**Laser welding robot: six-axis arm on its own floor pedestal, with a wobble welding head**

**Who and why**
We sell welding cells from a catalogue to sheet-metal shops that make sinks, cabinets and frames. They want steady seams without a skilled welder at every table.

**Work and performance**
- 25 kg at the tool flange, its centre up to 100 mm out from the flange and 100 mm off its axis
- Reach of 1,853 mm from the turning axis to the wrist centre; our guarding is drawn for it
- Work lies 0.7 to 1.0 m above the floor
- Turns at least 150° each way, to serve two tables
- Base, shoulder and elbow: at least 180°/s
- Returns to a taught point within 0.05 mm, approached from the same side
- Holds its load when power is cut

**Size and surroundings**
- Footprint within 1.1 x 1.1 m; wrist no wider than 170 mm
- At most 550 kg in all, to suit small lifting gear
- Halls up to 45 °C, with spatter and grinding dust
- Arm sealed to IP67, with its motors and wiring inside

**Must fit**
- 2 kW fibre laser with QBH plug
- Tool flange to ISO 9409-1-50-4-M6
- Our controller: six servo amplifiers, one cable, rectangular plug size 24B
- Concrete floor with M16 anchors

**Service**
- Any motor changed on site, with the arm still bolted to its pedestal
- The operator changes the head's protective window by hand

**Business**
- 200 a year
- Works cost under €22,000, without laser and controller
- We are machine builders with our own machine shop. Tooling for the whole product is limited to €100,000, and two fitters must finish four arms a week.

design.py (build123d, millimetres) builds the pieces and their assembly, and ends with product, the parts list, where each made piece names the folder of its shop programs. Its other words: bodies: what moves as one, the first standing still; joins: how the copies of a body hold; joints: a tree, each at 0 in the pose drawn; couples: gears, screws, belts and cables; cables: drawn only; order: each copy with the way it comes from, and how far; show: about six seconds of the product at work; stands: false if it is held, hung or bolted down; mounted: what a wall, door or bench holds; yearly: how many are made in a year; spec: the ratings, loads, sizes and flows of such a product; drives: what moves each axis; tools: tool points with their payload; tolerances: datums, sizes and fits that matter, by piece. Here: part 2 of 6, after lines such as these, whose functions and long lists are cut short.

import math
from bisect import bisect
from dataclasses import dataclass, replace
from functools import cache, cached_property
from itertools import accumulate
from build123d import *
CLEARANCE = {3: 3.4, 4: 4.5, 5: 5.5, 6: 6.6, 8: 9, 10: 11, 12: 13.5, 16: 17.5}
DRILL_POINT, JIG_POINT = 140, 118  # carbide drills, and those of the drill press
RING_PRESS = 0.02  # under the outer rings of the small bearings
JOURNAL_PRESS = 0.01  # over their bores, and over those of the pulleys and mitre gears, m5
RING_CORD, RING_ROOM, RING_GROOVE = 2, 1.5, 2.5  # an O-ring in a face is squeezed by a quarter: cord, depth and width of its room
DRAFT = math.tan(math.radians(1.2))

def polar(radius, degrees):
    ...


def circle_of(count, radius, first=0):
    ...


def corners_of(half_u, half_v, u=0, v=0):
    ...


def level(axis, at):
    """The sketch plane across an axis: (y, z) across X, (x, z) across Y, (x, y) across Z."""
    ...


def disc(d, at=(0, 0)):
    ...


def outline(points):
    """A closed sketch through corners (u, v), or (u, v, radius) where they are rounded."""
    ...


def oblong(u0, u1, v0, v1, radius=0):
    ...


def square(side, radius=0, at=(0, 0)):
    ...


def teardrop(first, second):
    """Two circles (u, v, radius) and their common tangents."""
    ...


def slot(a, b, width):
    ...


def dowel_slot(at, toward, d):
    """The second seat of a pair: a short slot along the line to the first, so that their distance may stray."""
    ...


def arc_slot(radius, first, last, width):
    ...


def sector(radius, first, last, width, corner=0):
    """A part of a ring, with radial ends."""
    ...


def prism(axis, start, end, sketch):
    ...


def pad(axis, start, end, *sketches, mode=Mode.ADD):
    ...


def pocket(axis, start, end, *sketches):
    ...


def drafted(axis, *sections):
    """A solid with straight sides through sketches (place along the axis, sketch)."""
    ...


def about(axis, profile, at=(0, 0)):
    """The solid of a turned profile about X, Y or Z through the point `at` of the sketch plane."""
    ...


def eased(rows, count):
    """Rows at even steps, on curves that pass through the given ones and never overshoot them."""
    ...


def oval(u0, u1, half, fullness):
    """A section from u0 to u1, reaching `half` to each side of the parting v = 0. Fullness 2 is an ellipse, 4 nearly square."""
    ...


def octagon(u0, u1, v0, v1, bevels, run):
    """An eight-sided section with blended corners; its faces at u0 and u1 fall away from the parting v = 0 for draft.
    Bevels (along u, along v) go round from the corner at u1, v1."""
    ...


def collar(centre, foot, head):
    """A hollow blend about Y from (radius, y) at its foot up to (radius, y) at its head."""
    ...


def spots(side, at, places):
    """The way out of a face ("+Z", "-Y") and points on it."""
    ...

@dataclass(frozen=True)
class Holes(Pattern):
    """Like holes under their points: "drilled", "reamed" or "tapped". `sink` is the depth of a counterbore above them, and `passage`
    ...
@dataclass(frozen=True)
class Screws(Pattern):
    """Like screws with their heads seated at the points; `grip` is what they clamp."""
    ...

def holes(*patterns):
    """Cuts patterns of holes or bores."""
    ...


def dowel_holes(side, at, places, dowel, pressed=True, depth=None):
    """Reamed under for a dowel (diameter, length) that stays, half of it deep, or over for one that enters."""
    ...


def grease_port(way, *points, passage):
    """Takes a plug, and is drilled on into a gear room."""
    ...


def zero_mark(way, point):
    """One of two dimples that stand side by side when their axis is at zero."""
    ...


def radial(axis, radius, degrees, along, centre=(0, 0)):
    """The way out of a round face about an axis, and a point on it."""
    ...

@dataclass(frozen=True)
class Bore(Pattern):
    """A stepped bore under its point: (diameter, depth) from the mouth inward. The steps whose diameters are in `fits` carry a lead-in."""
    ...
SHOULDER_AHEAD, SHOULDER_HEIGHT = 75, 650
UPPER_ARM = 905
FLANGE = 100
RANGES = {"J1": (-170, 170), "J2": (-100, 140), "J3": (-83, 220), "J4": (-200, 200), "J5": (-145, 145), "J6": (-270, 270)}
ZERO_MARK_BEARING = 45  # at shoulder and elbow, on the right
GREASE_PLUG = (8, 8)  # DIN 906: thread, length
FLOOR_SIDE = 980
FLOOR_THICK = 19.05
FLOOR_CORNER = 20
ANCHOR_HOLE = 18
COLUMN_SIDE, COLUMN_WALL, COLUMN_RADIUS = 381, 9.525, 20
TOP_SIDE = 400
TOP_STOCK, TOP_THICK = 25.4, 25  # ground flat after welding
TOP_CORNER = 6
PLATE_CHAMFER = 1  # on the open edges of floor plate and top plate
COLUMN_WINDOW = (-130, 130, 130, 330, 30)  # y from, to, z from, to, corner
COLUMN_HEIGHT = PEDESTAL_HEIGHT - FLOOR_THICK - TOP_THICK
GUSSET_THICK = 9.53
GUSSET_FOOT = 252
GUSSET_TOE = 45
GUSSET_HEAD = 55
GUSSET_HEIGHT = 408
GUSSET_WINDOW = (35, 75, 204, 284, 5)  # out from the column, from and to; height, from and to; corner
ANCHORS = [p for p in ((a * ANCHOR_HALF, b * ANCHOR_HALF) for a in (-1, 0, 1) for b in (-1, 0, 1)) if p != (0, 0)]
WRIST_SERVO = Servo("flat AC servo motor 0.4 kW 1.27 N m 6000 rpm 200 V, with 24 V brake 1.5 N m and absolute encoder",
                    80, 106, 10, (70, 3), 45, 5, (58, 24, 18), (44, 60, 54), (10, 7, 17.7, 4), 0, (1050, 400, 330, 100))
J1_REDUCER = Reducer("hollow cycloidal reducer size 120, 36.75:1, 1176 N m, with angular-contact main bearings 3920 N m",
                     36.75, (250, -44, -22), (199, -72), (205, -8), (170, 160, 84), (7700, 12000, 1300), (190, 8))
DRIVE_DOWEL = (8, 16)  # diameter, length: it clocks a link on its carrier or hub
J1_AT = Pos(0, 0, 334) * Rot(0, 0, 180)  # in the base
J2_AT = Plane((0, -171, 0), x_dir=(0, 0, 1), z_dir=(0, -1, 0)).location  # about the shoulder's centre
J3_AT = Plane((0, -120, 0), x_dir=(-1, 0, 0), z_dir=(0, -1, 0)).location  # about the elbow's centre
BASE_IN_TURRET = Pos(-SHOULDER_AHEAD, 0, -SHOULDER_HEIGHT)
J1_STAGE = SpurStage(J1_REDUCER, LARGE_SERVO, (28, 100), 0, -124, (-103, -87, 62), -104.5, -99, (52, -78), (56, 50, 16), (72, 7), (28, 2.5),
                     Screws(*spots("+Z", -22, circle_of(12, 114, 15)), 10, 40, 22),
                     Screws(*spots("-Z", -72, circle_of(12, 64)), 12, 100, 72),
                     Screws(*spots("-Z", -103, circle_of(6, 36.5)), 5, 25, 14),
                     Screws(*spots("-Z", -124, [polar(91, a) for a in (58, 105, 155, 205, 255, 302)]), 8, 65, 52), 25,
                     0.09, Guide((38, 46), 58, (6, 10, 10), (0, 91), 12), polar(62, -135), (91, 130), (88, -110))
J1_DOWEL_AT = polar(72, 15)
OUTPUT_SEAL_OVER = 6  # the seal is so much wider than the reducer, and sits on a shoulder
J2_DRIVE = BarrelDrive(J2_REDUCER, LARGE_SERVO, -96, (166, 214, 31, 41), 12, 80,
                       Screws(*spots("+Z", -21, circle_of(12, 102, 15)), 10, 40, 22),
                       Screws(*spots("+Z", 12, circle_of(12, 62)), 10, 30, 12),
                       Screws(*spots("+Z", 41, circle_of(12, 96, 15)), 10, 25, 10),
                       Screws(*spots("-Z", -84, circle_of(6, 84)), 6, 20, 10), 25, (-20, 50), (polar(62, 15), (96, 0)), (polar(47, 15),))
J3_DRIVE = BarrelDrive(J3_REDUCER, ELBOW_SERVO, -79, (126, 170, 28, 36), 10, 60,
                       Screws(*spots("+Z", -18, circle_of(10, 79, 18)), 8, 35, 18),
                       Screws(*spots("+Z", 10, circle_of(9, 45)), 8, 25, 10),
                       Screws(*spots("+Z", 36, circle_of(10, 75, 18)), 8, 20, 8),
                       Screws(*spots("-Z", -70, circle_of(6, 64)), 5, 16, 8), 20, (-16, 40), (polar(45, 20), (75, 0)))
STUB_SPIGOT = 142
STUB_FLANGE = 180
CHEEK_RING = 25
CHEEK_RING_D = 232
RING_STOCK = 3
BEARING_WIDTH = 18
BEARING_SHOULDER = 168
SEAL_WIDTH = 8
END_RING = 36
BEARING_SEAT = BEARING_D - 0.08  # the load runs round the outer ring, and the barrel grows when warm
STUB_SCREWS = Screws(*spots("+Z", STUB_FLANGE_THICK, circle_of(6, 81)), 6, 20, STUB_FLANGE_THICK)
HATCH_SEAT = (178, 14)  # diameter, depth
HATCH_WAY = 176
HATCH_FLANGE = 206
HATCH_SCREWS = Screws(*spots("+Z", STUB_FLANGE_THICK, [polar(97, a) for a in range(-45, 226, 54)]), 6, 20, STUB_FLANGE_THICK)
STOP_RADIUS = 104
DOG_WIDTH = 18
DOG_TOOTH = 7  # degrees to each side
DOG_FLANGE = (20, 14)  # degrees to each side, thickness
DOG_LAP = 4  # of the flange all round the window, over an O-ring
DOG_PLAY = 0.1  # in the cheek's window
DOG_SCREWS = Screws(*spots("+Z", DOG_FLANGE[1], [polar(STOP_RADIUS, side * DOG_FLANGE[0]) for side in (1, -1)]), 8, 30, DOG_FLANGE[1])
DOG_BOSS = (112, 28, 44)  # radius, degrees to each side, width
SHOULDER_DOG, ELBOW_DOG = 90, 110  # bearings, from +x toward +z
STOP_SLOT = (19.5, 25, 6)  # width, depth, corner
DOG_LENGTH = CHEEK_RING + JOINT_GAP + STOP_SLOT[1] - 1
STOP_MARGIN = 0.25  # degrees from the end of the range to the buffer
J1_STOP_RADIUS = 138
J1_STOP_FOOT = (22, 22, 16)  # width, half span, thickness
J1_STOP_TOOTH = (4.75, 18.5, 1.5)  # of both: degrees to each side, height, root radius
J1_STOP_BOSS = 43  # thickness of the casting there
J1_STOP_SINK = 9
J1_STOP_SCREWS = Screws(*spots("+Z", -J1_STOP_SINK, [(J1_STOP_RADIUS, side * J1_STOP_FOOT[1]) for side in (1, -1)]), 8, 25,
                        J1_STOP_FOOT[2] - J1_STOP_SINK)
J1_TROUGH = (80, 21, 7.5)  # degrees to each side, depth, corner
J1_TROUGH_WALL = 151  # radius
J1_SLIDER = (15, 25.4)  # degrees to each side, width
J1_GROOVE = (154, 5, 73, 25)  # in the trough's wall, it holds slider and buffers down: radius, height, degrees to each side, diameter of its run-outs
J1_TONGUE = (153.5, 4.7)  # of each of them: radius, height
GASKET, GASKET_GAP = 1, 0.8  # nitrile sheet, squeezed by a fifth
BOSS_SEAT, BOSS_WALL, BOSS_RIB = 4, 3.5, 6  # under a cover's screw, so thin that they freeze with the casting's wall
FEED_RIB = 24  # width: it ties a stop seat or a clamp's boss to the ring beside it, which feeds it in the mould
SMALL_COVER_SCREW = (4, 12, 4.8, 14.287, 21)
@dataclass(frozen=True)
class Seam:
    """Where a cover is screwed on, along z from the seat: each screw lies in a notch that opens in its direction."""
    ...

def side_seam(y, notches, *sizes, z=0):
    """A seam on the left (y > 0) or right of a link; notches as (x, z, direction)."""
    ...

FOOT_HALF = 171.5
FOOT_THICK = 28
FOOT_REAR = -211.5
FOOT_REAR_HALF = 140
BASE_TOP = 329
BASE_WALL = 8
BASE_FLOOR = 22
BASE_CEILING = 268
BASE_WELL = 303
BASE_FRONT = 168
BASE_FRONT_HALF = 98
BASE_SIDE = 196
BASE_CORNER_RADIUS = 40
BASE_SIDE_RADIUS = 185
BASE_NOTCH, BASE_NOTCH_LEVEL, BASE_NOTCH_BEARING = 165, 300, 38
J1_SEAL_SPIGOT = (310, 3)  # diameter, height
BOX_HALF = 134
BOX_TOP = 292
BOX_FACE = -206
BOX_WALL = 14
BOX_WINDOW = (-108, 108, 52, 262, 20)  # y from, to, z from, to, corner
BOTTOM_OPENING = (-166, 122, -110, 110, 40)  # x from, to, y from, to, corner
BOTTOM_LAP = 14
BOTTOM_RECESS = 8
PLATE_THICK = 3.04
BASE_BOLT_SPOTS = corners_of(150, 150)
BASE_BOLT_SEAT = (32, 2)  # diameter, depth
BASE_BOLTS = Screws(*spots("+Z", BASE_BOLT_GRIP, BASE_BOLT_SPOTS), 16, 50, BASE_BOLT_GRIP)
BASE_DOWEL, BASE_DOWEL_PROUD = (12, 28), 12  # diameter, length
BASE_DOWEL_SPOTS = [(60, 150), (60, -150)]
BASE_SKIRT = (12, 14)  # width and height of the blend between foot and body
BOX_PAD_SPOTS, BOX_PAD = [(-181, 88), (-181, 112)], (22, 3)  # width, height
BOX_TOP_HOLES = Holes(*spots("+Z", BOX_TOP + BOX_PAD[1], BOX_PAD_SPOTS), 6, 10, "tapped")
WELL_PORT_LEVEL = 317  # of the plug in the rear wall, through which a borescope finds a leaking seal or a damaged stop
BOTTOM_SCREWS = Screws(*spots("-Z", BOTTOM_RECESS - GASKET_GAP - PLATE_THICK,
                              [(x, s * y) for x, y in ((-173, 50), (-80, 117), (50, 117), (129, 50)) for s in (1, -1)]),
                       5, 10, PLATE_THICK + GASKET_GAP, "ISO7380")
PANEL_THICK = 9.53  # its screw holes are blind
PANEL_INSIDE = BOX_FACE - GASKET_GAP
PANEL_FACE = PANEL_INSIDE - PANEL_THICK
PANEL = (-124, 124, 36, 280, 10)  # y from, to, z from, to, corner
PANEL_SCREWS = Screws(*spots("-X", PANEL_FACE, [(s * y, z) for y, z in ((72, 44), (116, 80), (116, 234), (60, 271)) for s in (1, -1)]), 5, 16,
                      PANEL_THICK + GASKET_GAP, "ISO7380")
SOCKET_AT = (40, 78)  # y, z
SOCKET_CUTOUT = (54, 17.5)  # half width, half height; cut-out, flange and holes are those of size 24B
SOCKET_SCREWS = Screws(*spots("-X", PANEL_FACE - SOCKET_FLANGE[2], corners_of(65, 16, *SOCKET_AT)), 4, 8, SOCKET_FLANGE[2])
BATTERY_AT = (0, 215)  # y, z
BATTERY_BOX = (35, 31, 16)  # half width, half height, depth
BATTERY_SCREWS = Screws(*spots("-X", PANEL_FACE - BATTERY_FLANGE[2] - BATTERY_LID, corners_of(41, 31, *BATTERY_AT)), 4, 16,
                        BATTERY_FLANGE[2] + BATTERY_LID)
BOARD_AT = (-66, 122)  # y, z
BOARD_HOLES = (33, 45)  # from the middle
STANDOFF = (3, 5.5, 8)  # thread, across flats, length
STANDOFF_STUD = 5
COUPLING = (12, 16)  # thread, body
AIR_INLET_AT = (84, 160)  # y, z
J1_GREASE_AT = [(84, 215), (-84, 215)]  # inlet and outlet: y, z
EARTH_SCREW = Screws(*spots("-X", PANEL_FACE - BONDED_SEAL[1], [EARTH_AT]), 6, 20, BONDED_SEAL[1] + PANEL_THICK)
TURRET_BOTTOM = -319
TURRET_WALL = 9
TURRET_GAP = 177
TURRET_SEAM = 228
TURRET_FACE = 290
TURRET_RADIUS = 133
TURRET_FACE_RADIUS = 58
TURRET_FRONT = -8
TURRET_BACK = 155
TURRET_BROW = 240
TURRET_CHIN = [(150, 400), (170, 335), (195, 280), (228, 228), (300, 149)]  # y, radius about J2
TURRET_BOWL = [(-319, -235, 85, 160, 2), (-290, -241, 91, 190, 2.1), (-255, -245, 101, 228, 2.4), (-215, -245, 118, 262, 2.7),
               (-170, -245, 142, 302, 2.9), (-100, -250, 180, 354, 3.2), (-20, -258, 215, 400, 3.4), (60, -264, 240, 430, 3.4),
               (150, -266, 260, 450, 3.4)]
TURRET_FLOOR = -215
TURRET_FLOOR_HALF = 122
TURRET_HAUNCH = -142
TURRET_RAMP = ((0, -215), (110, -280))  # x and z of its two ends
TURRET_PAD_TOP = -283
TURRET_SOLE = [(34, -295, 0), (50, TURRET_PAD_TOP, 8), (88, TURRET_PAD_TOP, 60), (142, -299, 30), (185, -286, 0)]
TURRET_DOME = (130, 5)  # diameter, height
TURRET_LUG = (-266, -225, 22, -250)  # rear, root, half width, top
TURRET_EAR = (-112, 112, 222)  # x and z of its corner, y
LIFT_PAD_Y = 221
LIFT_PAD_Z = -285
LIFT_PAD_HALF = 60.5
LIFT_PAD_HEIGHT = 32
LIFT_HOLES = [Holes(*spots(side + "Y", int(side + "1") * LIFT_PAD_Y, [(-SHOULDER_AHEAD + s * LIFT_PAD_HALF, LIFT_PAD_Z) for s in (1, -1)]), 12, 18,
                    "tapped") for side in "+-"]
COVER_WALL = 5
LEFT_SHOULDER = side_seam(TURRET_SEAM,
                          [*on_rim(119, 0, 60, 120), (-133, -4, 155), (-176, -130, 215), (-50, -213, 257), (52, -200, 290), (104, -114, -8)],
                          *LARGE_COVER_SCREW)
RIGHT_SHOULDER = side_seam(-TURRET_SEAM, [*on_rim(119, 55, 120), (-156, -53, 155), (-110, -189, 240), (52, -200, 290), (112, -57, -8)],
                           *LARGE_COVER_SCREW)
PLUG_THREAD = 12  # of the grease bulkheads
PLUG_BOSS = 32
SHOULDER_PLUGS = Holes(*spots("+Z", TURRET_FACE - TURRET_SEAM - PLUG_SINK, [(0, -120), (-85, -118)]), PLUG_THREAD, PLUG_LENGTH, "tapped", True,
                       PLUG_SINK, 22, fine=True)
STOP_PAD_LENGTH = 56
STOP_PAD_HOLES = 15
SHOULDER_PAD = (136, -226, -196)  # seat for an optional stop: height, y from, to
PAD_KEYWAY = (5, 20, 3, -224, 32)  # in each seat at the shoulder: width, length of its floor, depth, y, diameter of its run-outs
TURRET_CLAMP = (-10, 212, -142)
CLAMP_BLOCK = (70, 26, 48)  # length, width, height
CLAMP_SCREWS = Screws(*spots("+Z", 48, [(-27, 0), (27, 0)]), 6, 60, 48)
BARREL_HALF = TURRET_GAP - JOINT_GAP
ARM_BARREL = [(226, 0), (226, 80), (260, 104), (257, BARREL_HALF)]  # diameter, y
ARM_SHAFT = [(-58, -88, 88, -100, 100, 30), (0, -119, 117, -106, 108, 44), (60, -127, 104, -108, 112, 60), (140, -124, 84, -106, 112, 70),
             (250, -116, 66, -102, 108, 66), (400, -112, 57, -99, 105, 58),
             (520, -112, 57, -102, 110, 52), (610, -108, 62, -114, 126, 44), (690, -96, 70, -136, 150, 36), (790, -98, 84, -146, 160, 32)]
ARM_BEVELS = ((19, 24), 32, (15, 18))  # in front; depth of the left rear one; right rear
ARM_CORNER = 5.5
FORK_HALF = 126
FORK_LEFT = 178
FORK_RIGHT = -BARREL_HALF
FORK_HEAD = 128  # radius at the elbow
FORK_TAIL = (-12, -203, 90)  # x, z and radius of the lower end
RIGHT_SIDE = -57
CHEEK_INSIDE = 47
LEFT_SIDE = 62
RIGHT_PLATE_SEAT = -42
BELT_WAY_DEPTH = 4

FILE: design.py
WIRING_SEAM = side_seam(RIGHT_SIDE, [(x, s * 52, s * 90) for x in (350, 492) for s in (1, -1)], *SMALL_COVER_SCREW)
BELT_COVER_FLAT = 14
BELT_COVER_CROWN = 31
BELT_COVER_NOSE = 660
BELT_COVER_RIDGE = 31
THIN_WALL = 3.5
BELT_COVER_HOLES = [Holes(*spots("+Z", z, [(x, 25), (x, -25)]), 4, 4, "tapped") for x, z in ((526, BELT_COVER_CROWN), (898, BELT_COVER_FLAT))]
FOREARM_PAD = (474, 536, 30)  # x from, to, half width
FOREARM_BAR = (645, 24, 14)  # x, half span, width
FOREARM_TOP = 63
FOREARM_TOP_HOLES = Holes(*spots("+Z", FOREARM_TOP, [(FOREARM_BAR[0], s * FOREARM_BAR[1]) for s in (1, -1)]), 5, 5, "tapped")
CHEEK_SCREWS = Screws(*spots("+Y", LEFT_SIDE - 6, [(x, s * 51) for x in (540, 660, 700) for s in (1, -1)]), 5, 20, LEFT_SIDE - 6 - CHEEK_INSIDE)
CHEEK_DOWELS = [(580, 51), (737, -46)]  # x, z
CHEEK_DOWEL = (6, 20)  # diameter, length

# ---------------------------------------------------------------- wrist, about its centre

WRIST_D = 114
WRIST_RIGHT = -43.5
WRIST_LEFT = 45
WRIST_POCKET = (102, 16)  # diameter, depth
J5_SEAL = (100, 6)  # outside, width: it runs on the reducer's nose
TRUNNION_SEAL = (45, 55, 4)  # track, outside, width
CROSS_SEAL = (24, 4, 36)  # outside, width, y of its seat
TRUNNION_SLEEVE = (42, 5.5, 0.04)  # the seal's hardened track: seat, length, press
# One inlet feeds the mitre gears and both reducers; each of these has an outlet on its far side, and one is opened at a time
WRIST_INLET_BEARING = 180
J5_OUTLET = (34, -71)  # radius, bearing
J6_OUTLET = (90, -10)  # bearing, z
WRIST_NOSE_D = 87
WRIST_NOSE = 62
TRUNNION = 40
WRIST_BEARING = (52, 7)  # 6808: outside, width
WRIST_BEARING_AT = LEFT_SIDE - BELT_WAY_DEPTH - WRIST_BEARING[1]
WRIST_BEARING_LIP = (49, 0.3)  # in the cheek, it keeps the bearing in: diameter, end float
MITRE_ROOM = 36
J5_PILOT_HEIGHT = 2
CROSS_BEARING = (12, 28, 8)  # 6001, C3 as the inner one is tight on both rings: bore, outside, width
CROSS_SHOULDER = 22
CROSS_COLLAR = 16  # the seal's track: hardened and plunge-ground
CROSS_INNER = 24  # y of the inner bearing
CROSS_OUTER = 46  # y of the outer one
CROSS_SEAT = CROSS_BEARING[1] - RING_PRESS  # N7
CROSS_FLOAT = CROSS_BEARING[1] + RING_PRESS  # G7: the outer bearing is free to slide
CROSS_JOURNAL = CROSS_BEARING[0] + JOURNAL_PRESS
TRUNNION_JOURNAL = TRUNNION + 2 * JOURNAL_PRESS  # the aluminium shrinks 0.008 from the ring at 0 C
WRIST_BEARING_SEAT = WRIST_BEARING[0] + RING_PRESS  # G7: the outer ring floats, as the reducer locates the wrist
SMALL_SHAFT = 10
HUB_SEAT = SMALL_SHAFT + JOURNAL_PRESS  # each hub is drawn on by a stud in the shaft's own thread, so that no bearing takes the force
MITRE_TEETH = 20
MITRE_TOE = 11.8
MITRE_SHIM = (16, 0.5)  # outside, thickness: picked from a set until the pair has 0.05 of backlash
MITRE_BACK = CROSS_INNER - MITRE_SHIM[1]
MITRE_HUB = 22
MITRE_TOOTH = [(-2.3, 1.38), (-1.1, 1.38), (-0.5, 1.29), (0, 1.16), (0.5, 0.99), (1, 0.78), (1.4, 0.59)]  # height and half thickness at the heel
MITRE_FACE = 0.72  # the toe's share of the heel
PULLEY_TEETH = 24
BELT_PITCH = 5  # HTD 5M
PULLEY_HUB = 5
PULLEY_LENGTH = 16
PULLEY_RECESS = 5
BELT_WIDTH = 9
BELT_BACK = 1.7
PULLEY_D = round(PULLEY_TEETH * BELT_PITCH / math.pi - 1.14, 2)
LEFT_PULLEY = CHEEK_INSIDE + WRIST_SERVO.shaft[1]
RIGHT_PULLEY = RIGHT_PLATE_SEAT - WRIST_SERVO.shaft[1]
END_WASHER = (13.5, 3)  # diameter, thickness: hardened, so that it passes the full pull of its screw to the hub
END_SCREW = Screws(*spots("+Z", END_WASHER[1], [(0, 0)]), 4, 12, END_WASHER[1] + 0.3, "ISO7380")
J5_CASE_SCREWS = Screws(*spots("-Z", -37, [polar(43.5, a) for a in (0, 52, 90, 128, -52, -90, -128)]), 5, 20, 12)
J5_OUTPUT_SCREWS = Screws(*spots("+Z", 51, [polar(31, a) for a in (60, 108, 156, -60, -108, -156)]), 5, 60, 51)
J6_CASE_SCREWS = Screws(*spots("+Z", -9, circle_of(6, 38.5)), 4, 25, 19)
TOOL_FLANGE_D = 82
TOOL_FLANGE_THICK = 10
TOOL_FRONT = (63, 6)  # ISO 9409-1-50-4-M6: outside, height
TOOL_RIM = TOOL_FLANGE_THICK - TOOL_FRONT[1]  # behind it, the full diameter covers the J6 seal and carries the zero mark
TOOL_PILOT = (31.5, 6)  # ISO 9409-1-50-4-M6: diameter, depth
TOOL_SPIGOT = (36, 3)  # diameter, height
J6_CAP = (22, 4)  # diameter, thickness: it closes the bore in the carrier through which an anvil backs the input while its gear is pressed on
J6_CAP_AT = -TOOL_SPIGOT[1] - 0.5
J5_INPUT_FRONT, J6_INPUT_FRONT = -6, J6_CAP_AT - J6_CAP[1] - 0.5
INPUT_FLOAT = 0.05
TOOL_FLANGE_SCREWS = Screws(*spots("+Z", 5.5, circle_of(8, 25, 22.5)), 4, 12, 5.5)
TOOL_DOWEL_AT = (25, 0)
TOOL_DOWEL = (6, 12)  # diameter, length: it stays in the tool
FLANGE_DOWEL_AT, FLANGE_DOWEL = (-25, 0), (4, 8)  # clocks the flange on the reducer
J6_MARK_BEARING = 30

# ---------------------------------------------------------------- welding head: z along the beam toward the fibre, x away from the flange

BEAM_OFFSET, NOZZLE_TIP = 63, -165
FOCAL_LENGTHS = (60, 150)  # collimating, focusing
HEAD_AT = Pos(FLANGE + BEAM_OFFSET, 0, 0)
BRACKET_PILOT = 4
BRACKET_FOOT = 64
BRACKET_PLATE = (-35, 35, -36, 96, 6)  # y from, to, z from, to, corner
BRACKET_STEP = -48
HEAD_BACK = -32
TOOL_SCREWS = Screws(*spots("+X", -BEAM_OFFSET + 12, circle_of(4, 25, 45)), 6, 20, 12)
HEAD_BODY = (32, 31, -36, 92, 3)  # half depth, half width, bottom, top, bevel
BEAM_BORE = 22.5
CELL_THREAD = 24
HEAD_SCREWS = Screws(*spots("+X", HEAD_BODY[0] - 6, [(s * 23, z) for z in (-6, 28) for s in (1, -1)]), 5, 70, 2 * HEAD_BODY[0] - 6)
HEAD_DOWEL, HEAD_DOWEL_SPOTS = (5, 12), [(0, -22), (0, 80)]  # diameter, length; y, z
HEAD_FLUTE = (3.175, 1)  # width, depth
HEAD_FLUTES = [((-18, 76), (3, 49)), ((2, 81), (10, 50)), ((18, 81), (19, 58))]  # in its front: y and z of each end
# Tapped for sensors, shields and hose clips
ACCESSORY = (3, 4)  # thread, depth
HEAD_FRONT_SPOTS = [(-8, 26), (0, 26), (8, 26), (-8, -30), (8, -30)]  # y, z
HEAD_RIGHT_SPOTS = [(side * x, z) for x, z in ((17, 1), (17, -13), (8, -31)) for side in (1, -1)]
FOCUS_ROW = [(u, -75) for u in (-15, -5, 5, 15)]  # on the left and in front
FOCUS_LEFT_SPOTS = [(8, -41), (-8, -41)]
BRACKET_SIDE_SPOTS = [(-55.5, 17), (-55.5, -17)]  # x, z
COLLIMATOR = (50, 150, 5)  # side, top, corner
FOCUS_BLOCK = (58, -86, 5)  # side, bottom, corner
WINDOW_STEP = -70
BLOCK_SPIGOT = (32, 3)  # diameter, height
COLLIMATOR_SCREWS = Screws(*spots("+Z", COLLIMATOR[1] - 15, corners_of(19, 19)), 4, 50, COLLIMATOR[1] - 15 - HEAD_BODY[3])
FOCUS_SCREWS = Screws(*spots("-Z", FOCUS_BLOCK[1] + 8, corners_of(22, 22)), 4, 50, HEAD_BODY[2] - FOCUS_BLOCK[1] - 8)
FOCUS_HALF = FOCUS_BLOCK[0] / 2 + 2  # above the step
# Short screws fill the spare threads of the focus housing
SPARE_SCREWS = [Screws(*spots(side, at, places), 4, 6, 0) for side, at, places in (
    ("+Y", FOCUS_HALF, [(15, -60), (-15, -60)]), ("+Y", FOCUS_BLOCK[0] / 2, [(10, -81.5), (-10, -81.5)]), ("+X", FOCUS_HALF, [(0, -60)]))]
LENS_CELL = 8
LENS_COLLAR = (28, 2)  # diameter, thickness
WINDOW_RIM, WINDOW_THREAD = (32, 6), 5  # diameter and height of the fluted grip; length of the thread
FIBRE_SOCKET_TOP = 220
COOLER = (20, 25, 9, 5)  # half depth, half height, thickness, corner
COOLER_AT = (121, -6)  # z of each
COOLER_ROOM = (25, 3)  # diameter, depth
COOLER_RING = (28, 2)  # bore, cord
COOLER_SCREWS = Screws(*spots("+Z", COOLER[2], corners_of(12, 19.5)), 4, 16, COOLER[2], "ISO7380")
COOLER_PORTS = Holes(*spots("+Z", COOLER[2], [(-8, 0), (8, 0)]), 6, COOLER[2] - COOLER_ROOM[1], "tapped", True)
SIDE_LID = (24, 27, 9, 7)  # half depth, half height, thickness, corner
SIDE_LID_BOSS = 58
CROSS_BORE = 20
LID_SCREWS = Screws(*spots("+Z", 4.5, corners_of(18, 19)), 4, 12, 4.5)
PURGE_SCREW = Screws(*spots("+Z", SIDE_LID[2], [(0, 0)]), 5, 8, 0, "ISO7380")
WOBBLE_AT = 60
WOBBLE_FLANGE = (26, 25, 6)  # half depth, half height, thickness
WOBBLE_BODY = (17, 22, 52)  # half depth, half height, length
WOBBLE_APERTURE = 14
WOBBLE_SCREWS = Screws(*spots("-Y", -HEAD_BODY[1] - WOBBLE_FLANGE[2], corners_of(21.5, 18, 0, WOBBLE_AT)), 4, 12, WOBBLE_FLANGE[2])
PORT_AT, PORT_THREAD = -4, 16
HOLDER = (-29, 18, -47, 19, 3)  # x from, to, y from, to, corner
HOLDER_POST = -17
HOLDER_PLATE = (-112, -104)  # z from, to
HOLDER_SCREWS = Screws(*spots("-Z", HOLDER_PLATE[0], [(-23, -8), (-23, 8)]), 4, 35, FOCUS_BLOCK[1] - HOLDER_PLATE[0])
HOLDER_DOWEL, HOLDER_DOWEL_SPOTS = (3, 10), [(-23, 14.5), (-23, -14.5)]  # they centre the nozzle on the beam
CROSS_JET = (-97, 2)  # z and diameter of the air jet that keeps spatter off the window
ELBOW_STUD = (6, 5)  # thread and length on each hose elbow
NOZZLE_THREAD = 16
NOZZLE_RELIEF = 13.6
NOZZLE_COLLAR = 19
NOZZLE_BODY = (14, 8.5)  # at the root and at the tip
# Diameter and z of its end, from the root on: they leave 0.9 or more all round a beam of 12 at the lens with 2 of wobble
NOZZLE_BORES = ((11, -130), (8.5, -150), (6.5, NOZZLE_TIP))
FOCUS = HEAD_BODY[2] - FOCAL_LENGTHS[1]
GAS_TUBE = (6.35, 1)  # diameter, wall
GAS_TUBE_AT, GAS_TUBE_TOP = (0, -38), -84
GAS_TUBE_BEND = (40, 19)  # angle, radius
GAS_TUBE_GAP = 26  # from its mouth to the focus
GAS_TUBE_SCREW = Screws(*spots("-Y", GAS_TUBE_AT[1] - GAS_TUBE[0] / 2 - 8, [(GAS_TUBE_AT[0], sum(HOLDER_PLATE) / 2)]), 4, 8,
                        HOLDER[2] - GAS_TUBE_AT[1] + GAS_TUBE[0] / 2 + 8)


# ---------------------------------------------------------------- pedestal


def bevelled_square(side, corner):
    a, b = side / 2, side / 2 - corner
    return outline([(a, -b), (a, b), (b, a), (-b, a), (-a, b), (-a, -b), (-b, -a), (b, -a)])


def floor_plan():
    return bevelled_square(FLOOR_SIDE, FLOOR_CORNER)


def make_floor_plate():
    with BuildPart() as plate:
        pad("Z", 0, FLOOR_THICK, floor_plan())
        chamfer(plate.edges().group_by(Axis.Z)[-1], PLATE_CHAMFER)
        with Locations(*((*p, FLOOR_THICK) for p in ANCHORS)):
            CounterSinkHole(ANCHOR_HOLE / 2, ANCHOR_HOLE / 2 + PLATE_CHAMFER, counter_sink_angle=90)
    return plate.part


def make_column():
    with BuildPart() as column:
        with BuildSketch():
            RectangleRounded(COLUMN_SIDE, COLUMN_SIDE, COLUMN_RADIUS)
            RectangleRounded(COLUMN_SIDE - 2 * COLUMN_WALL, COLUMN_SIDE - 2 * COLUMN_WALL, COLUMN_RADIUS - COLUMN_WALL, mode=Mode.SUBTRACT)
        extrude(amount=COLUMN_HEIGHT)
        pocket("X", 0, COLUMN_SIDE / 2, oblong(*COLUMN_WINDOW))
    return column.part


TOP_HOLES = [BASE_BOLTS.tapped(TOP_THICK), dowel_holes("+Z", 0, BASE_DOWEL_SPOTS, BASE_DOWEL, depth=BASE_DOWEL[1] - BASE_DOWEL_PROUD).jigged()]


def top_plan():
    return bevelled_square(TOP_SIDE, TOP_CORNER)


def top_opening():
    return bottom_outline(BOTTOM_LAP + 1)


def make_top_plate():
    with BuildPart() as plate:
        pad("Z", -TOP_THICK, 0, top_plan())
        chamfer(plate.edges().filter_by(Plane.XY), PLATE_CHAMFER)
        pocket("Z", -TOP_THICK, 0, top_opening())
        holes(*TOP_HOLES)
    return plate.part


def gusset_plan():
    return outline([(0, 0), (GUSSET_FOOT, 0), (GUSSET_FOOT, GUSSET_TOE), (GUSSET_HEAD, GUSSET_HEIGHT), (0, GUSSET_HEIGHT)])


def make_gusset():
    with BuildPart() as gusset:
        with BuildSketch():
            add(gusset_plan())
            add(oblong(*GUSSET_WINDOW), mode=Mode.SUBTRACT)
        extrude(amount=GUSSET_THICK / 2, both=True)
    return gusset.part


# ---------------------------------------------------------------- covers and gaskets


def seam_bosses(seam, depth, d=20):
    """The bosses that take a cover's screws, inside the casting: under a thin seat, each tapers to a rib toward the wall."""
    return [seam.at * prism("Z", -under, 10, plan) for a, b in seam.notch_ends()
            for under, plan in ((BOSS_SEAT, slot(a, b, d)), (depth, teardrop((*a, seam.size / 2 + BOSS_WALL), (*b, BOSS_RIB / 2))))]


@dataclass(frozen=True)
class Cover:
    """A cast cover in its seam's coordinates; skin and room reach below the seam."""
    seam: Seam
    skin: Solid
    room: Solid

    @cached_property
    def shell(self):
        return (self.skin & above(GASKET_GAP)) - self.room


def above(z):
    return prism("Z", z, 200, square(2000))


def cover_of(seam, skin, room, bosses=()):
    """Leaves a lug round each screw's notch."""
    lugs = [drafted("Z", (-6, slot(a, b, seam.boss)), (90, slot(a, b, seam.boss + 5))) for a, b in seam.notch_ends()]
    return Cover(seam, skin, (room & above(-4)).cut(*lugs, *bosses))


def finished_cover(cover, *others):
    seam = cover.seam
    with BuildPart() as piece:
        add(cover.shell)
        pocket("Z", seam.grip, 90, *(slot(a, b, seam.notch) for a, b in seam.notch_ends()))
        holes(seam.screws.clear(), *others)
    return piece.part


def plug_bosses(plugs):
    return [about("Z", [(0, p.Z - plugs.depth), (PLUG_BOSS - 2, p.Z - plugs.depth), (PLUG_BOSS, p.Z + 10), (0, p.Z + 10)], (p.X, p.Y))
            for p in plugs.points]


def gasket_for(cover):
    """A gasket has the outline of its cover's sealing face."""
    with BuildPart() as gasket:
        extrude(Pos(0, 0, -(GASKET_GAP + GASKET) / 2) * cover.shell.faces().filter_by(Plane.XY).sort_by(Axis.Z)[0], GASKET, dir=(0, 0, 1))
        pocket("Z", -1, 2, *(disc(CLEARANCE[cover.seam.size], p[:2]) for p in cover.seam.notches))
    return gasket.part


# ---------------------------------------------------------------- base

BASE_SEAT = (J1_AT * Pos(0, 0, J1_REDUCER.flange[1])).position.Z
BASE_BORE = Bore(*spots("+Z", BASE_TOP, [(0, 0)]),
                 ((BASE_WELL, BASE_TOP - BASE_SEAT - J1_TROUGH[1]), (J1_REDUCER.flange[0] + 2, BASE_TOP - BASE_SEAT),
                  (J1_REDUCER.seat, BASE_TOP - BASE_CEILING + 1)), (J1_REDUCER.seat,))
BASE_STOP_AT = Pos(0, 0, BASE_SEAT + J1_TROUGH[1])
BASE_CASE_HOLES = J1_STAGE.case_screws.tapped(BASE_SEAT - BASE_CEILING).moved(J1_AT)
BASE_BOLT_HOLES = Holes(*spots("+Z", FOOT_THICK - BASE_BOLT_SEAT[1], BASE_BOLT_SPOTS), CLEARANCE[BASE_BOLTS.size], FOOT_THICK - BASE_BOLT_SEAT[1],
                        through=True, sink=BASE_BOLT_SEAT[1], sink_d=BASE_BOLT_SEAT[0])
BASE_DOWEL_HOLE = dowel_holes("-Z", 0, BASE_DOWEL_SPOTS[:1], BASE_DOWEL, pressed=False, depth=BASE_DOWEL_PROUD + 0.5)
BASE_DOWEL_SLOT = dowel_slot(*BASE_DOWEL_SPOTS[::-1], BASE_DOWEL[0])
WELL_PORT = replace(grease_port(*radial("Z", BASE_FRONT - DRAFT * (WELL_PORT_LEVEL - GREASE_PLUG[0] / 2), 180, WELL_PORT_LEVEL), passage=0),
                    depth=10.5, through=True)
BASE_MARK = zero_mark(*radial("Z", BASE_FRONT - DRAFT * (BASE_TOP - 9), 0, BASE_TOP - 9))


def j1_stop_foot(grow=0):
    width, half, _ = J1_STOP_FOOT
    return slot((J1_STOP_RADIUS, half), (J1_STOP_RADIUS, -half), width + grow)


def j1_stop_tooth():
    """The plan of a tooth's flanks, which point at the axis."""
    lean = math.tan(math.radians(J1_STOP_TOOTH[0]))
    near, far = J1_STOP_RADIUS - J1_SLIDER[1] / 2 - 2, J1_STOP_RADIUS + J1_SLIDER[1] / 2 + 2
    return outline([(near, -near * lean), (far, -far * lean), (far, far * lean), (near, near * lean)])


def add_j1_tooth(foot):
    """It stands on z = 0, as wide as the foot, with a radius at the root of each flank."""
    half, height, root = J1_STOP_TOOTH
    flank = outline([(0, 0, root), (0, height), (-100, height), (-100, -1), (100, -1), (100, 0)])
    behind, ahead = (Rot(0, 0, side * half) * prism("X", 100, 170, Rot(0, 90 - 90 * side, 0) * flank) for side in (1, -1))
    add(behind & ahead & prism("Z", 0, height, foot))


def make_j1_stop_block():
    """About the J1 axis, with the top of its foot at z = 0."""
    with BuildPart() as block:
        pad("Z", -J1_STOP_FOOT[2], 0, j1_stop_foot())
        add_j1_tooth(j1_stop_foot())
        holes(J1_STOP_SCREWS.clear(J1_STOP_SINK))
    return block.part


def j1_slider_foot():
    return sector(J1_STOP_RADIUS, -J1_SLIDER[0], J1_SLIDER[0], J1_SLIDER[1], 2)


def j1_tongue(first, last):
    inside = J1_STOP_RADIUS - J1_SLIDER[1] / 2
    return sector((inside + J1_TONGUE[0]) / 2, first, last, J1_TONGUE[0] - inside, 2)


def make_j1_stop_slider():
    """Its foot reaches under the turret's tooth, which keeps it from tipping."""
    with BuildPart() as slider:
        pad("Z", -J1_TROUGH[1], J1_TONGUE[1] - J1_TROUGH[1], j1_tongue(-J1_SLIDER[0], J1_SLIDER[0]))
        pad("Z", J1_TONGUE[1] - J1_TROUGH[1], 0, j1_slider_foot())
        add_j1_tooth(j1_slider_foot())
    return slider.part


def j1_trough():
    """It opens into the room of the reducer's flange."""
    half, _, corner = J1_TROUGH
    return sector(J1_TROUGH_WALL - 20, -half, half, 40, corner)


def j1_groove():
    radius, _, half, run_out = J1_GROOVE
    return arc_slot(radius - run_out / 2, -half, half, run_out)


def base_plan(inset):
    front, half = BASE_FRONT - inset, BASE_FRONT_HALF - 0.6 * inset
    corner, side = BASE_CORNER_RADIUS - inset, (BASE_SIDE - 1.13 * inset, BASE_SIDE_RADIUS - inset)
    return outline([(front, -half, corner), (front, half, corner), (0, *side), (-front, half, corner), (-front, -half, corner),
                    (0, -side[0], side[1])])


def box_plan(inset, rear, front=-90):
    return oblong(rear, front, inset - BOX_HALF, BOX_HALF - inset, 8)


def bottom_outline(lap):
    x0, x1, y0, y1, radius = BOTTOM_OPENING
    return oblong(x0 - lap, x1 + lap, y0 - lap, y1 + lap, radius + lap)


@cache
def base_skin(stock=0):
    foot = lambda i: oblong(i - FOOT_HALF, FOOT_HALF - i, i - FOOT_HALF, FOOT_HALF - i, 12 - i)
    heel = lambda i: oblong(FOOT_REAR + i, -150, i - FOOT_REAR_HALF, FOOT_REAR_HALF - i, 8 - i)
    notch = drafted("Z", (BASE_NOTCH_LEVEL, oblong(BASE_NOTCH, 240, -90, 90)), (BASE_TOP + 9, oblong(BASE_NOTCH - 3, 240, -90, 90)))
    skirt = drafted("Z", (FOOT_THICK - 1, base_plan(-BASE_SKIRT[0])), (FOOT_THICK + BASE_SKIRT[1], base_plan(DRAFT * FOOT_THICK + 1)))
    with BuildPart() as base:
        add(drafted("Z", (-stock, base_plan(-DRAFT * stock)), (BASE_TOP + stock, base_plan(DRAFT * (BASE_TOP + stock)))))
        add([Rot(0, 0, a) * notch for a in (BASE_NOTCH_BEARING, -BASE_NOTCH_BEARING, 180 - BASE_NOTCH_BEARING, 180 + BASE_NOTCH_BEARING)],
            mode=Mode.SUBTRACT)
        add(drafted("Z", (-stock, box_plan(-DRAFT * stock, BOX_FACE)), (BOX_TOP, box_plan(DRAFT * BOX_TOP, BOX_FACE))))
        add([drafted("Z", (-stock, plan(-DRAFT * stock)), (top, plan(DRAFT * top))) for plan, top in ((foot, FOOT_THICK), (heel, FOOT_THICK))])
        add(skirt & drafted("Z", (0, foot(2)), (FOOT_THICK + BASE_SKIRT[1], foot(3))))
        add([drafted("Z", (FOOT_THICK - 1, box_plan(BOX_HALF - FOOT_REAR_HALF + 1, BOX_FACE + 1, 1 - FOOT_HALF)),
                     (FOOT_THICK + BASE_SKIRT[1], box_plan(DRAFT * FOOT_THICK + 1, BOX_FACE + 2, -FOOT_HALF))),
             drafted("Z", (BOX_TOP - 1, slot(*BOX_PAD_SPOTS, BOX_PAD[0] + 4)), (BOX_TOP + BOX_PAD[1], slot(*BOX_PAD_SPOTS, BOX_PAD[0])))])
    return base.part


@cache
def base_room():
    with BuildPart() as room:
        add(drafted("Z", *((z, base_plan(BASE_WALL + DRAFT * z)) for z in (BASE_FLOOR, BASE_CEILING))))
        add(drafted("Z", *((z, box_plan(BASE_WALL + DRAFT * z, BOX_FACE + BOX_WALL)) for z in (BASE_FLOOR, BASE_CEILING))))
        pad("Z", -10, BASE_FLOOR, bottom_outline(0))
        pad("X", BOX_FACE - 10, BOX_FACE + BOX_WALL + 1, oblong(*BOX_WINDOW))
    return room.part

def make_base():
    with BuildPart() as base:
        add(base_skin())
        add(base_room(), mode=Mode.SUBTRACT)
        holes(BASE_BORE)
        pocket("Z", 0, BOTTOM_RECESS, bottom_outline(BOTTOM_LAP + 1))
        pocket("Z", 0, BASE_DOWEL_HOLE.depth, BASE_DOWEL_SLOT)
        pocket("Z", BASE_SEAT, BASE_SEAT + J1_TROUGH[1], j1_trough())
        pocket("Z", BASE_SEAT, BASE_SEAT + J1_GROOVE[1], j1_groove())
        pocket("Z", BASE_TOP - J1_SEAL_SPIGOT[1], BASE_TOP, square(2 * BASE_SIDE) - disc(J1_SEAL_SPIGOT[0]))
        holes(BASE_CASE_HOLES, BASE_BOLT_HOLES, BASE_DOWEL_HOLE, BOTTOM_SCREWS.tapped(), PANEL_SCREWS.tapped(), BOX_TOP_HOLES, WELL_PORT, BASE_MARK)
    return base.part


def make_bottom_plate():
    with BuildPart() as plate:
        pad("Z", BOTTOM_RECESS - GASKET_GAP - PLATE_THICK, BOTTOM_RECESS - GASKET_GAP, bottom_outline(BOTTOM_LAP))
        holes(BOTTOM_SCREWS.clear())
    return plate.part


def make_bottom_gasket():
    start = BOTTOM_RECESS - (GASKET_GAP + GASKET) / 2
    with BuildPart() as gasket:
        pad("Z", start, start + GASKET, bottom_outline(BOTTOM_LAP))
        pocket("Z", start, start + GASKET, bottom_outline(0))
        holes(BOTTOM_SCREWS.clear(depth=10))
    return gasket.part


AIR_INLET_HOLE = Holes(*spots("-X", PANEL_FACE, [AIR_INLET_AT]), COUPLING[0], PANEL_THICK, "tapped", True, fine=True)
J1_GREASE_HOLES = Holes(*spots("-X", PANEL_FACE, J1_GREASE_AT), PLUG_THREAD, PANEL_THICK, "tapped", True, fine=True)
STANDOFF_HOLES = Screws(*spots("+X", PANEL_INSIDE, corners_of(*BOARD_HOLES, *BOARD_AT)), STANDOFF[0], STANDOFF_STUD, 0).tapped()
PANEL_HOLES = [PANEL_SCREWS.clear(), EARTH_SCREW.clear(),
               *(screws.shallow(JIG_POINT) for screws in (SOCKET_SCREWS, BATTERY_SCREWS)), AIR_INLET_HOLE, J1_GREASE_HOLES, STANDOFF_HOLES]


def centred(at, half_u, half_v, radius=2):
    return oblong(at[0] - half_u, at[0] + half_u, at[1] - half_v, at[1] + half_v, radius)


def make_connector_plate():
    with BuildPart() as plate:
        pad("X", PANEL_FACE, PANEL_INSIDE, oblong(*PANEL))
        pocket("X", PANEL_FACE, PANEL_INSIDE, centred(SOCKET_AT, *SOCKET_CUTOUT), centred(BATTERY_AT, BATTERY_BOX[0] + 0.5, BATTERY_BOX[1] + 0.5))
        holes(*PANEL_HOLES)
    return plate.part


def make_connector_gasket():
    start = BOX_FACE - (GASKET_GAP + GASKET) / 2
    with BuildPart() as gasket:
        pad("X", start, start + GASKET, oblong(*PANEL))
        pocket("X", start, start + GASKET, oblong(*BOX_WINDOW))
        holes(PANEL_SCREWS.clear(depth=2 * PANEL_THICK))
    return gasket.part


# ---------------------------------------------------------------- turret

J1_IN_TURRET = BASE_IN_TURRET * J1_AT
J1_RECESS = J1_IN_TURRET.position.Z - TURRET_BOTTOM


def stub_seat(inside, z=0):
    """Where a stub shaft's flange lies on the left cheek whose inner face is at y = inside."""
    return Plane((0, inside + CHEEK_RING, z), x_dir=(1, 0, 0), z_dir=(0, 1, 0)).location


def dog_seat(inside, bearing, z=0):
    return stub_seat(inside, z) * Rot(0, 0, -bearing)


def stub_boss(flange, bearing, z=0):
    """The ring that takes a stub shaft, and the rib beside it that takes the stop dog."""
    radius, half, width = DOG_BOSS
    return disc(flange + 10, (0, z)), Pos(0, z) * sector(radius, bearing - half, bearing + half, width)


def feed_rib(length, bearing, z=0):
    return Pos(0, z) * Rot(0, 0, bearing) * oblong(0, length, -FEED_RIB / 2, FEED_RIB / 2)


def dog_plan(half, bearing=0, grow=0):
    return arc_slot(STOP_RADIUS, bearing - half, bearing + half, DOG_WIDTH + grow)


def dog_flange(bearing=0, grow=0):
    return dog_plan(DOG_FLANGE[0], bearing, 2 * DOG_LAP + grow)


def dog_pockets(inside, seam, bearing, z=0):
    """The seat of a dog's flange, the O-ring's room and the window for its shank: y from, y to, sketch."""
    seat = inside + CHEEK_RING
    return [(seam, seat, Pos(0, z) * dog_flange(bearing, 1)),
            (seat, seat - RING_ROOM, Pos(0, z) * dog_plan(DOG_TOOTH, bearing, 2 * RING_GROOVE)),
            (seat - RING_ROOM, inside - 1, Pos(0, z) * dog_plan(DOG_TOOTH, bearing, DOG_PLAY))]


def dog_tooth():
    return sector(STOP_RADIUS, -DOG_TOOTH, DOG_TOOTH, DOG_WIDTH)


def make_stop_dog():
    with BuildPart() as dog:
        pad("Z", 0, DOG_FLANGE[1], dog_flange())
        pad("Z", -CHEEK_RING, 0, dog_plan(DOG_TOOTH))
        pad("Z", -DOG_LENGTH, -CHEEK_RING, dog_tooth())
        holes(DOG_SCREWS.clear())
    return dog.part


def cheek_bores(inside, stub_steps, stub_screws, drive, at, dog, z=0):
    """The seats of the stub shaft on the left and of the drive hub on the right, and the holes round them."""
    spigot, flange, seat, _ = drive.hub
    hub_at, stub_at = Pos(0, 0, z) * at, stub_seat(inside, z)
    return ([Bore(*spots("+Z", RING_STOCK, [(0, 0)]), tuple((d, RING_STOCK + depth) for d, depth in stub_steps), (stub_steps[1][0],)).moved(stub_at),
             Bore(*spots("+Z", seat + RING_STOCK, [(0, 0)]), ((flange + 2, RING_STOCK), (spigot, seat)), (spigot,)).moved(hub_at)],
            [stub_screws.tapped().moved(stub_at), drive.hub_screws.tapped().moved(hub_at), DOG_SCREWS.tapped().moved(dog_seat(inside, dog, z)),
             drive.cheek_dowel.moved(hub_at)])


def side_mark(radius, y, z=0):
    """A zero mark on the drafted rim of a cheek or barrel."""
    return zero_mark(*radial("Y", radius, ZERO_MARK_BEARING, y, (0, z)))


def clamp_seat(at):
    return Plane(at, x_dir=(1, 0, 0), z_dir=(0, 1, 0)).location


def clamp_boss(at, inside):
    return prism("Y", inside, at[1], centred((at[0], at[2]), CLAMP_BLOCK[0] / 2 + 1, CLAMP_BLOCK[1] / 2 - 3, 8))


def stop_pads(height, y0, y1, z=0):
    """Two raised seats on a right cheek, on top and in front, and their tapped holes."""
    half, y = STOP_PAD_LENGTH / 2, (y0 + y1) / 2
    seat = drafted("Y", (y0, oblong(100, height, -half, half, 3)), (y1 + 36, oblong(100, height + 1, -half - 1, half + 1, 3)))
    tapped = Holes(*spots("+X", height + 0.5, [(y, STOP_PAD_HOLES), (y, -STOP_PAD_HOLES)]), 8, 9, "tapped")
    places = [Pos(0, 0, z), Pos(0, 0, z) * Rot(0, -90, 0)]
    return [p * seat for p in places], [tapped.moved(p) for p in places]


TURRET_BORES, TURRET_RING_HOLES = cheek_bores(TURRET_GAP, ((HATCH_FLANGE + 2, 0), HATCH_SEAT, (HATCH_WAY, CHEEK_RING + 1)), HATCH_SCREWS, J2_DRIVE,
                                              J2_AT, SHOULDER_DOG)
TURRET_SOLE_BORE = Bore(*spots("-Z", TURRET_BOTTOM, [(-SHOULDER_AHEAD, 0)]),
                        ((J1_REDUCER.carrier[0], J1_RECESS), (J1_STAGE.tube[0], J1_RECESS + J1_STAGE.tube[2]),
                         (J1_STAGE.tube[1], TURRET_SOLE[0][1] - TURRET_BOTTOM + 1)), (J1_REDUCER.carrier[0], J1_STAGE.tube[0]))
TURRET_STOP_AT = Pos(-SHOULDER_AHEAD, 0, TURRET_BOTTOM) * Rot(0, 180, 0)
TURRET_SOLE_HOLES = [J1_STAGE.carrier_screws.tapped(TURRET_PAD_TOP - TURRET_BOTTOM - J1_RECESS).moved(J1_IN_TURRET),
                     J1_STOP_SCREWS.tapped().moved(TURRET_STOP_AT)]
# Floor and sketch of the pockets for the carrier's dowel and for the stop block
TURRET_SOLE_POCKETS = [(floor, Pos(-SHOULDER_AHEAD, 0) * Rot(0, 0, 180) * plan) for floor, plan in (
    (TURRET_BOTTOM + J1_RECESS + DRIVE_DOWEL[1] / 2 + 0.5, dowel_slot(J1_DOWEL_AT, (0, 0), DRIVE_DOWEL[0])),
    (TURRET_BOTTOM + J1_STOP_FOOT[2], j1_stop_foot(DOG_PLAY)))]
TURRET_MARKS = [zero_mark((1, 0, 0), (TURRET_BOWL[0][2] + 1, 0, TURRET_BOTTOM + 6)),
                side_mark(TURRET_RADIUS - DRAFT * (TURRET_GAP + 6), -TURRET_GAP - 6)]


def cheek_outline(radius):
    """The shoulder circle with its two tangents, which run down past the turret's foot."""
    front, back = polar(radius, TURRET_FRONT), polar(radius, TURRET_BACK)
    low = [(p[0] + (p[1] - TURRET_BOTTOM + 20) * math.tan(math.radians(a)), TURRET_BOTTOM - 20)
           for p, a in ((back, TURRET_BACK), (front, TURRET_FRONT))]
    return Face(Wire([Edge.make_three_point_arc(front, (0, radius), back), Edge.make_line(back, low[0]), Edge.make_line(*low),
                      Edge.make_line(low[1], front)]))


@cache
def turret_form(wall=0):
    """Turret and shoulder covers as one body: faceted cheeks, a chin about J2 and a bowl about J1."""
    facets = [(0, TURRET_RADIUS - wall), (TURRET_BROW - wall / 2, TURRET_RADIUS - DRAFT * TURRET_BROW - wall),
              (TURRET_FACE - 2.5 - wall, TURRET_FACE_RADIUS + 4 - wall / 3), (TURRET_FACE - wall, TURRET_FACE_RADIUS - 5 - wall / 3)]
    chin = [(y - 0.8 * wall, r - 0.6 * wall) for y, r in TURRET_CHIN]
    chin_section = Face(Wire([Edge.make_spline([(r, y) for y, r in chin]), Edge.make_line(chin[-1][::-1], (0, chin[-1][0])),
                              Edge.make_line((0, chin[-1][0]), (0, -chin[-1][0])),
                              Edge.make_line((0, -chin[-1][0]), (chin[-1][1], -chin[-1][0])), Edge.make_spline([(r, -y) for y, r in chin[::-1]]),
                              Edge.make_line((chin[0][1], -chin[0][0]), chin[0][::-1])]))
    bowl = [(z, rear + wall, front - wall, half - 1.4 * wall, n) for z, rear, front, half, n in TURRET_BOWL]
    with BuildPart() as form:
        add(drafted("Y", *((s * y, cheek_outline(r)) for s, rows in ((-1, facets[:0:-1]), (1, facets)) for y, r in rows)))
        revolve(Rot(0, 90, 0) * chin_section, Axis.Y, mode=Mode.INTERSECT)
        add(Solid.make_loft([level("Z", z) * oval(*row) for z, *row in eased(bowl, 16)]), mode=Mode.INTERSECT)
    return form.part


def turret_gap(wall=0):
    """The room between the cheeks: a floor with haunches, and a ramp in front for the upper arm."""
    half, floor, haunch = TURRET_GAP + wall, TURRET_FLOOR - wall, TURRET_FLOOR_HALF + wall / 2
    ((x0, z0), (x1, z1)), dome, crown = TURRET_RAMP, TURRET_DOME[0] - 2 * wall, floor + TURRET_DOME[1]
    with BuildPart() as gap:
        pad("X", -300, 180, outline([(-half, 170), (-half, TURRET_HAUNCH - wall / 2, 30), (-haunch, floor, 12), (haunch, floor, 12),
                                     (half, TURRET_HAUNCH - wall / 2, 30), (half, 170)]))
        pad("Y", -haunch + 4, haunch - 4, outline([(x0 - 34, z0 + 20 - 1.2 * wall), (x1, z1 - 1.2 * wall), (180, z1 - 1.2 * wall), (180, z0 + 20)]))
        add(about("Z", [(0, floor - 1), (dome + 8, floor - 1), (dome, crown), (0, crown)], (-SHOULDER_AHEAD, 0)), mode=Mode.SUBTRACT)
    return gap.part


@cache
def turret_skin(stock=0):
    rear, root, half, top = TURRET_LUG
    lift = lambda grow: slot((-SHOULDER_AHEAD - LIFT_PAD_HALF, LIFT_PAD_Z), (-SHOULDER_AHEAD + LIFT_PAD_HALF, LIFT_PAD_Z), LIFT_PAD_HEIGHT + grow)
    lug = lambda grow: outline([(rear - grow, TURRET_BOTTOM + 3 - grow), (root + 30, TURRET_BOTTOM + 3 - grow), (root + 30, top + 30),
                                (root, top + 30), (rear - grow, top - 25)])
    ear = lambda grow: oblong(TURRET_EAR[0] - grow, -40, 40, TURRET_EAR[1] + grow, 5 + grow)
    with BuildPart() as turret:
        add(turret_form())
        pad("Y", -TURRET_SEAM - stock, TURRET_SEAM + stock, square(800), mode=Mode.INTERSECT)
        add([*(drafted("Y", (s * 130, lift(8)), (s * (LIFT_PAD_Y + stock), lift(0))) for s in (1, -1)),
             drafted("Y", (-half, lug(0)), (0, lug(1)), (half, lug(0))),
             drafted("Y", (160, ear(1.5)), (TURRET_EAR[2], ear(0))), *stop_pads(*SHOULDER_PAD)[0]])
    return turret.part


def turret_sole():
    section = outline([(0, TURRET_SOLE[0][1]), *TURRET_SOLE, (TURRET_SOLE[-1][0], TURRET_BOTTOM - 9), (0, TURRET_BOTTOM - 9)])
    return Pos(-SHOULDER_AHEAD, 0) * Solid.revolve(Plane.XZ * section, 360, Axis.Z)


@cache
def turret_room():
    ring, stop = TURRET_GAP + CHEEK_RING + RING_STOCK, -SHOULDER_AHEAD - J1_STOP_RADIUS
    with BuildPart() as room:
        add(turret_form(TURRET_WALL))
        pad("Y", -TURRET_SEAM - 9, TURRET_SEAM + 9, oblong(-400, 400, TURRET_BOTTOM + TURRET_WALL, 400), mode=Mode.INTERSECT)
        add(turret_gap(TURRET_WALL), mode=Mode.SUBTRACT)
        add(turret_sole(), mode=Mode.SUBTRACT)
        pocket("Y", -ring, 0, disc(CHEEK_RING_D))
        pocket("Y", 0, ring, *stub_boss(HATCH_FLANGE, SHOULDER_DOG), feed_rib(-TURRET_CLAMP[2], -90))
        pocket("Z", TURRET_BOTTOM, TURRET_BOTTOM + J1_STOP_BOSS, oblong(stop - 40, stop + 16, -38, 38, 12))
        add([*seam_bosses(LEFT_SHOULDER, 19), *seam_bosses(RIGHT_SHOULDER, 19), clamp_boss(TURRET_CLAMP, TURRET_GAP - 20)], mode=Mode.SUBTRACT)
        add([Rot(0, a, 0) * prism("Y", SHOULDER_PAD[1] + 3, SHOULDER_PAD[2] + 9, oblong(SHOULDER_PAD[0] - 19, 150, -26, 26, 4)) for a in (0, -90)],
            mode=Mode.SUBTRACT)
    return room.part


def pad_keyways():
    """The centres of the two run-outs of each stop seat's keyway."""
    _, length, depth, _, d = PAD_KEYWAY
    out = SHOULDER_PAD[0] - depth + d / 2
    return [((-length / 2, out), (length / 2, out)), ((out, length / 2), (out, -length / 2))]


def make_turret():
    with BuildPart() as turret:
        add(turret_skin())
        pocket("Y", PAD_KEYWAY[3], PAD_KEYWAY[3] + PAD_KEYWAY[0], *(slot(*ends, PAD_KEYWAY[4]) for ends in pad_keyways()))
        add([turret_gap(), turret_room()], mode=Mode.SUBTRACT)
        holes(*TURRET_BORES, TURRET_SOLE_BORE)
        for floor, plan in TURRET_SOLE_POCKETS:
            pocket("Z", TURRET_BOTTOM, floor, plan)
        for dog_pocket in dog_pockets(TURRET_GAP, TURRET_SEAM, SHOULDER_DOG):
            pocket("Y", *dog_pocket)
        holes(*TURRET_RING_HOLES, *TURRET_SOLE_HOLES, *LIFT_HOLES, *stop_pads(*SHOULDER_PAD)[1], LEFT_SHOULDER.tapped, RIGHT_SHOULDER.tapped,
              CLAMP_SCREWS.tapped().moved(clamp_seat(TURRET_CLAMP)), *TURRET_MARKS)
    return turret.part


@cache
def shoulder_cover(left):
    seam = LEFT_SHOULDER if left else RIGHT_SHOULDER
    return cover_of(seam, seam.at.inverse() * turret_form(), seam.at.inverse() * turret_form(COVER_WALL), [] if left else plug_bosses(SHOULDER_PLUGS))


def make_left_shoulder_cover():
    return finished_cover(shoulder_cover(True))


def make_right_shoulder_cover():
    return finished_cover(shoulder_cover(False), SHOULDER_PLUGS)


def make_left_shoulder_gasket():
    return gasket_for(shoulder_cover(True))


def make_right_shoulder_gasket():
    return gasket_for(shoulder_cover(False))


# ---------------------------------------------------------------- upper arm


def barrel_bores(half, drive, at):
    """The reducer's seat at the right end of a barrel and the bearing's at the left, and the reducer's bolt holes."""
    flange, back, _ = drive.reducer.flange
    mouth, ring = half + at.position.Y, drive.case_screws.length - drive.case_screws.grip + 4
    seal_seat = flange + OUTPUT_SEAL_OVER, mouth - drive.reducer.nose[1]
    return ([Bore(*spots("+Z", mouth, [(0, 0)]), (seal_seat, (flange + 2, mouth - back), (drive.reducer.seat, mouth - back + ring + 1)),
                  (seal_seat[0], drive.reducer.seat)).moved(at),
             Bore(*spots("+Y", half, [(0, 0)]), ((BEARING_SEAT, SEAL_WIDTH + BEARING_WIDTH + 1), (BEARING_SHOULDER, END_RING + 1)), (BEARING_SEAT,))],
            drive.case_screws.tapped(ring).moved(at), at.position.Y - back + ring)


def stop_angles(first, last):
    """Where the two buffers begin in a barrel's end, in degrees from +x toward +z, for a dog that travels from first to last."""
    return first - DOG_TOOTH - STOP_MARGIN, last + DOG_TOOTH + STOP_MARGIN


def stop_slot(angles, buffer):
    return sector(STOP_RADIUS, angles[0] - buffer, angles[1] + buffer, STOP_SLOT[0], STOP_SLOT[2])


def barrel(profile):
    return about("Y", [(0, -profile[-1][1]), *((d, -y) for d, y in profile[:0:-1]), *profile, (0, profile[-1][1])])


ARM_BORES, ARM_CASE_HOLES, ARM_RING_INSIDE = barrel_bores(BARREL_HALF, J2_DRIVE, J2_AT)
FORK_BORES, FORK_RING_HOLES = cheek_bores(FORK_HALF, ((STUB_FLANGE + 2, 0), (STUB_SPIGOT, CHEEK_RING + 1)), STUB_SCREWS, J3_DRIVE, J3_AT, ELBOW_DOG,
                                          UPPER_ARM)
J2_STOPS = stop_angles(SHOULDER_DOG + RANGES["J2"][0], SHOULDER_DOG + RANGES["J2"][1])
ARM_MARKS = [side_mark(ARM_BARREL[-1][0] / 2, 6 - BARREL_HALF), side_mark(FORK_HEAD - DRAFT * (FORK_HALF + 6), -FORK_HALF - 6, UPPER_ARM)]


def fork_outline(inset, z=UPPER_ARM, flip=1):
    return teardrop((0, z, FORK_HEAD - inset), (FORK_TAIL[0], z + flip * FORK_TAIL[1], FORK_TAIL[2] - inset))


def arm_shaft(wall=0):
    inset = lambda u, v: (u - 0.6 * wall, v - 0.6 * wall)
    front, rear_depth, right_rear = ARM_BEVELS
    section = lambda rear, ahead, right, left, bevel: octagon(rear + wall, ahead - wall, right + wall, left - wall,
                                                              [inset(*front), inset(bevel, rear_depth), inset(*right_rear), inset(*front)],
                                                              ARM_CORNER - wall / 5)
    return Solid.make_loft([level("Z", z) * section(*row) for z, *row in eased(ARM_SHAFT, 15)])


def arm_collars(rows, wall=0):
    """Where the shaft's sides sweep out into the barrel and into the fork."""
    lean = lambda corners, by: outline([(u - math.copysign(by + wall, u + 10), v) for u, v in corners])
    return [collar(centre, *((r - wall, side * (y - 0.4 * wall)) for r, y in ends))
            & drafted("Y", (side * 90, lean(corners, 0)), (side * 190, lean(corners, 8))) for centre, *ends, corners, side in rows]


def fork_body(wall=0, past=0):
    return drafted("Y", *((y, fork_outline(wall + DRAFT * abs(y))) for y in (FORK_RIGHT - past, 0, FORK_LEFT + past)))
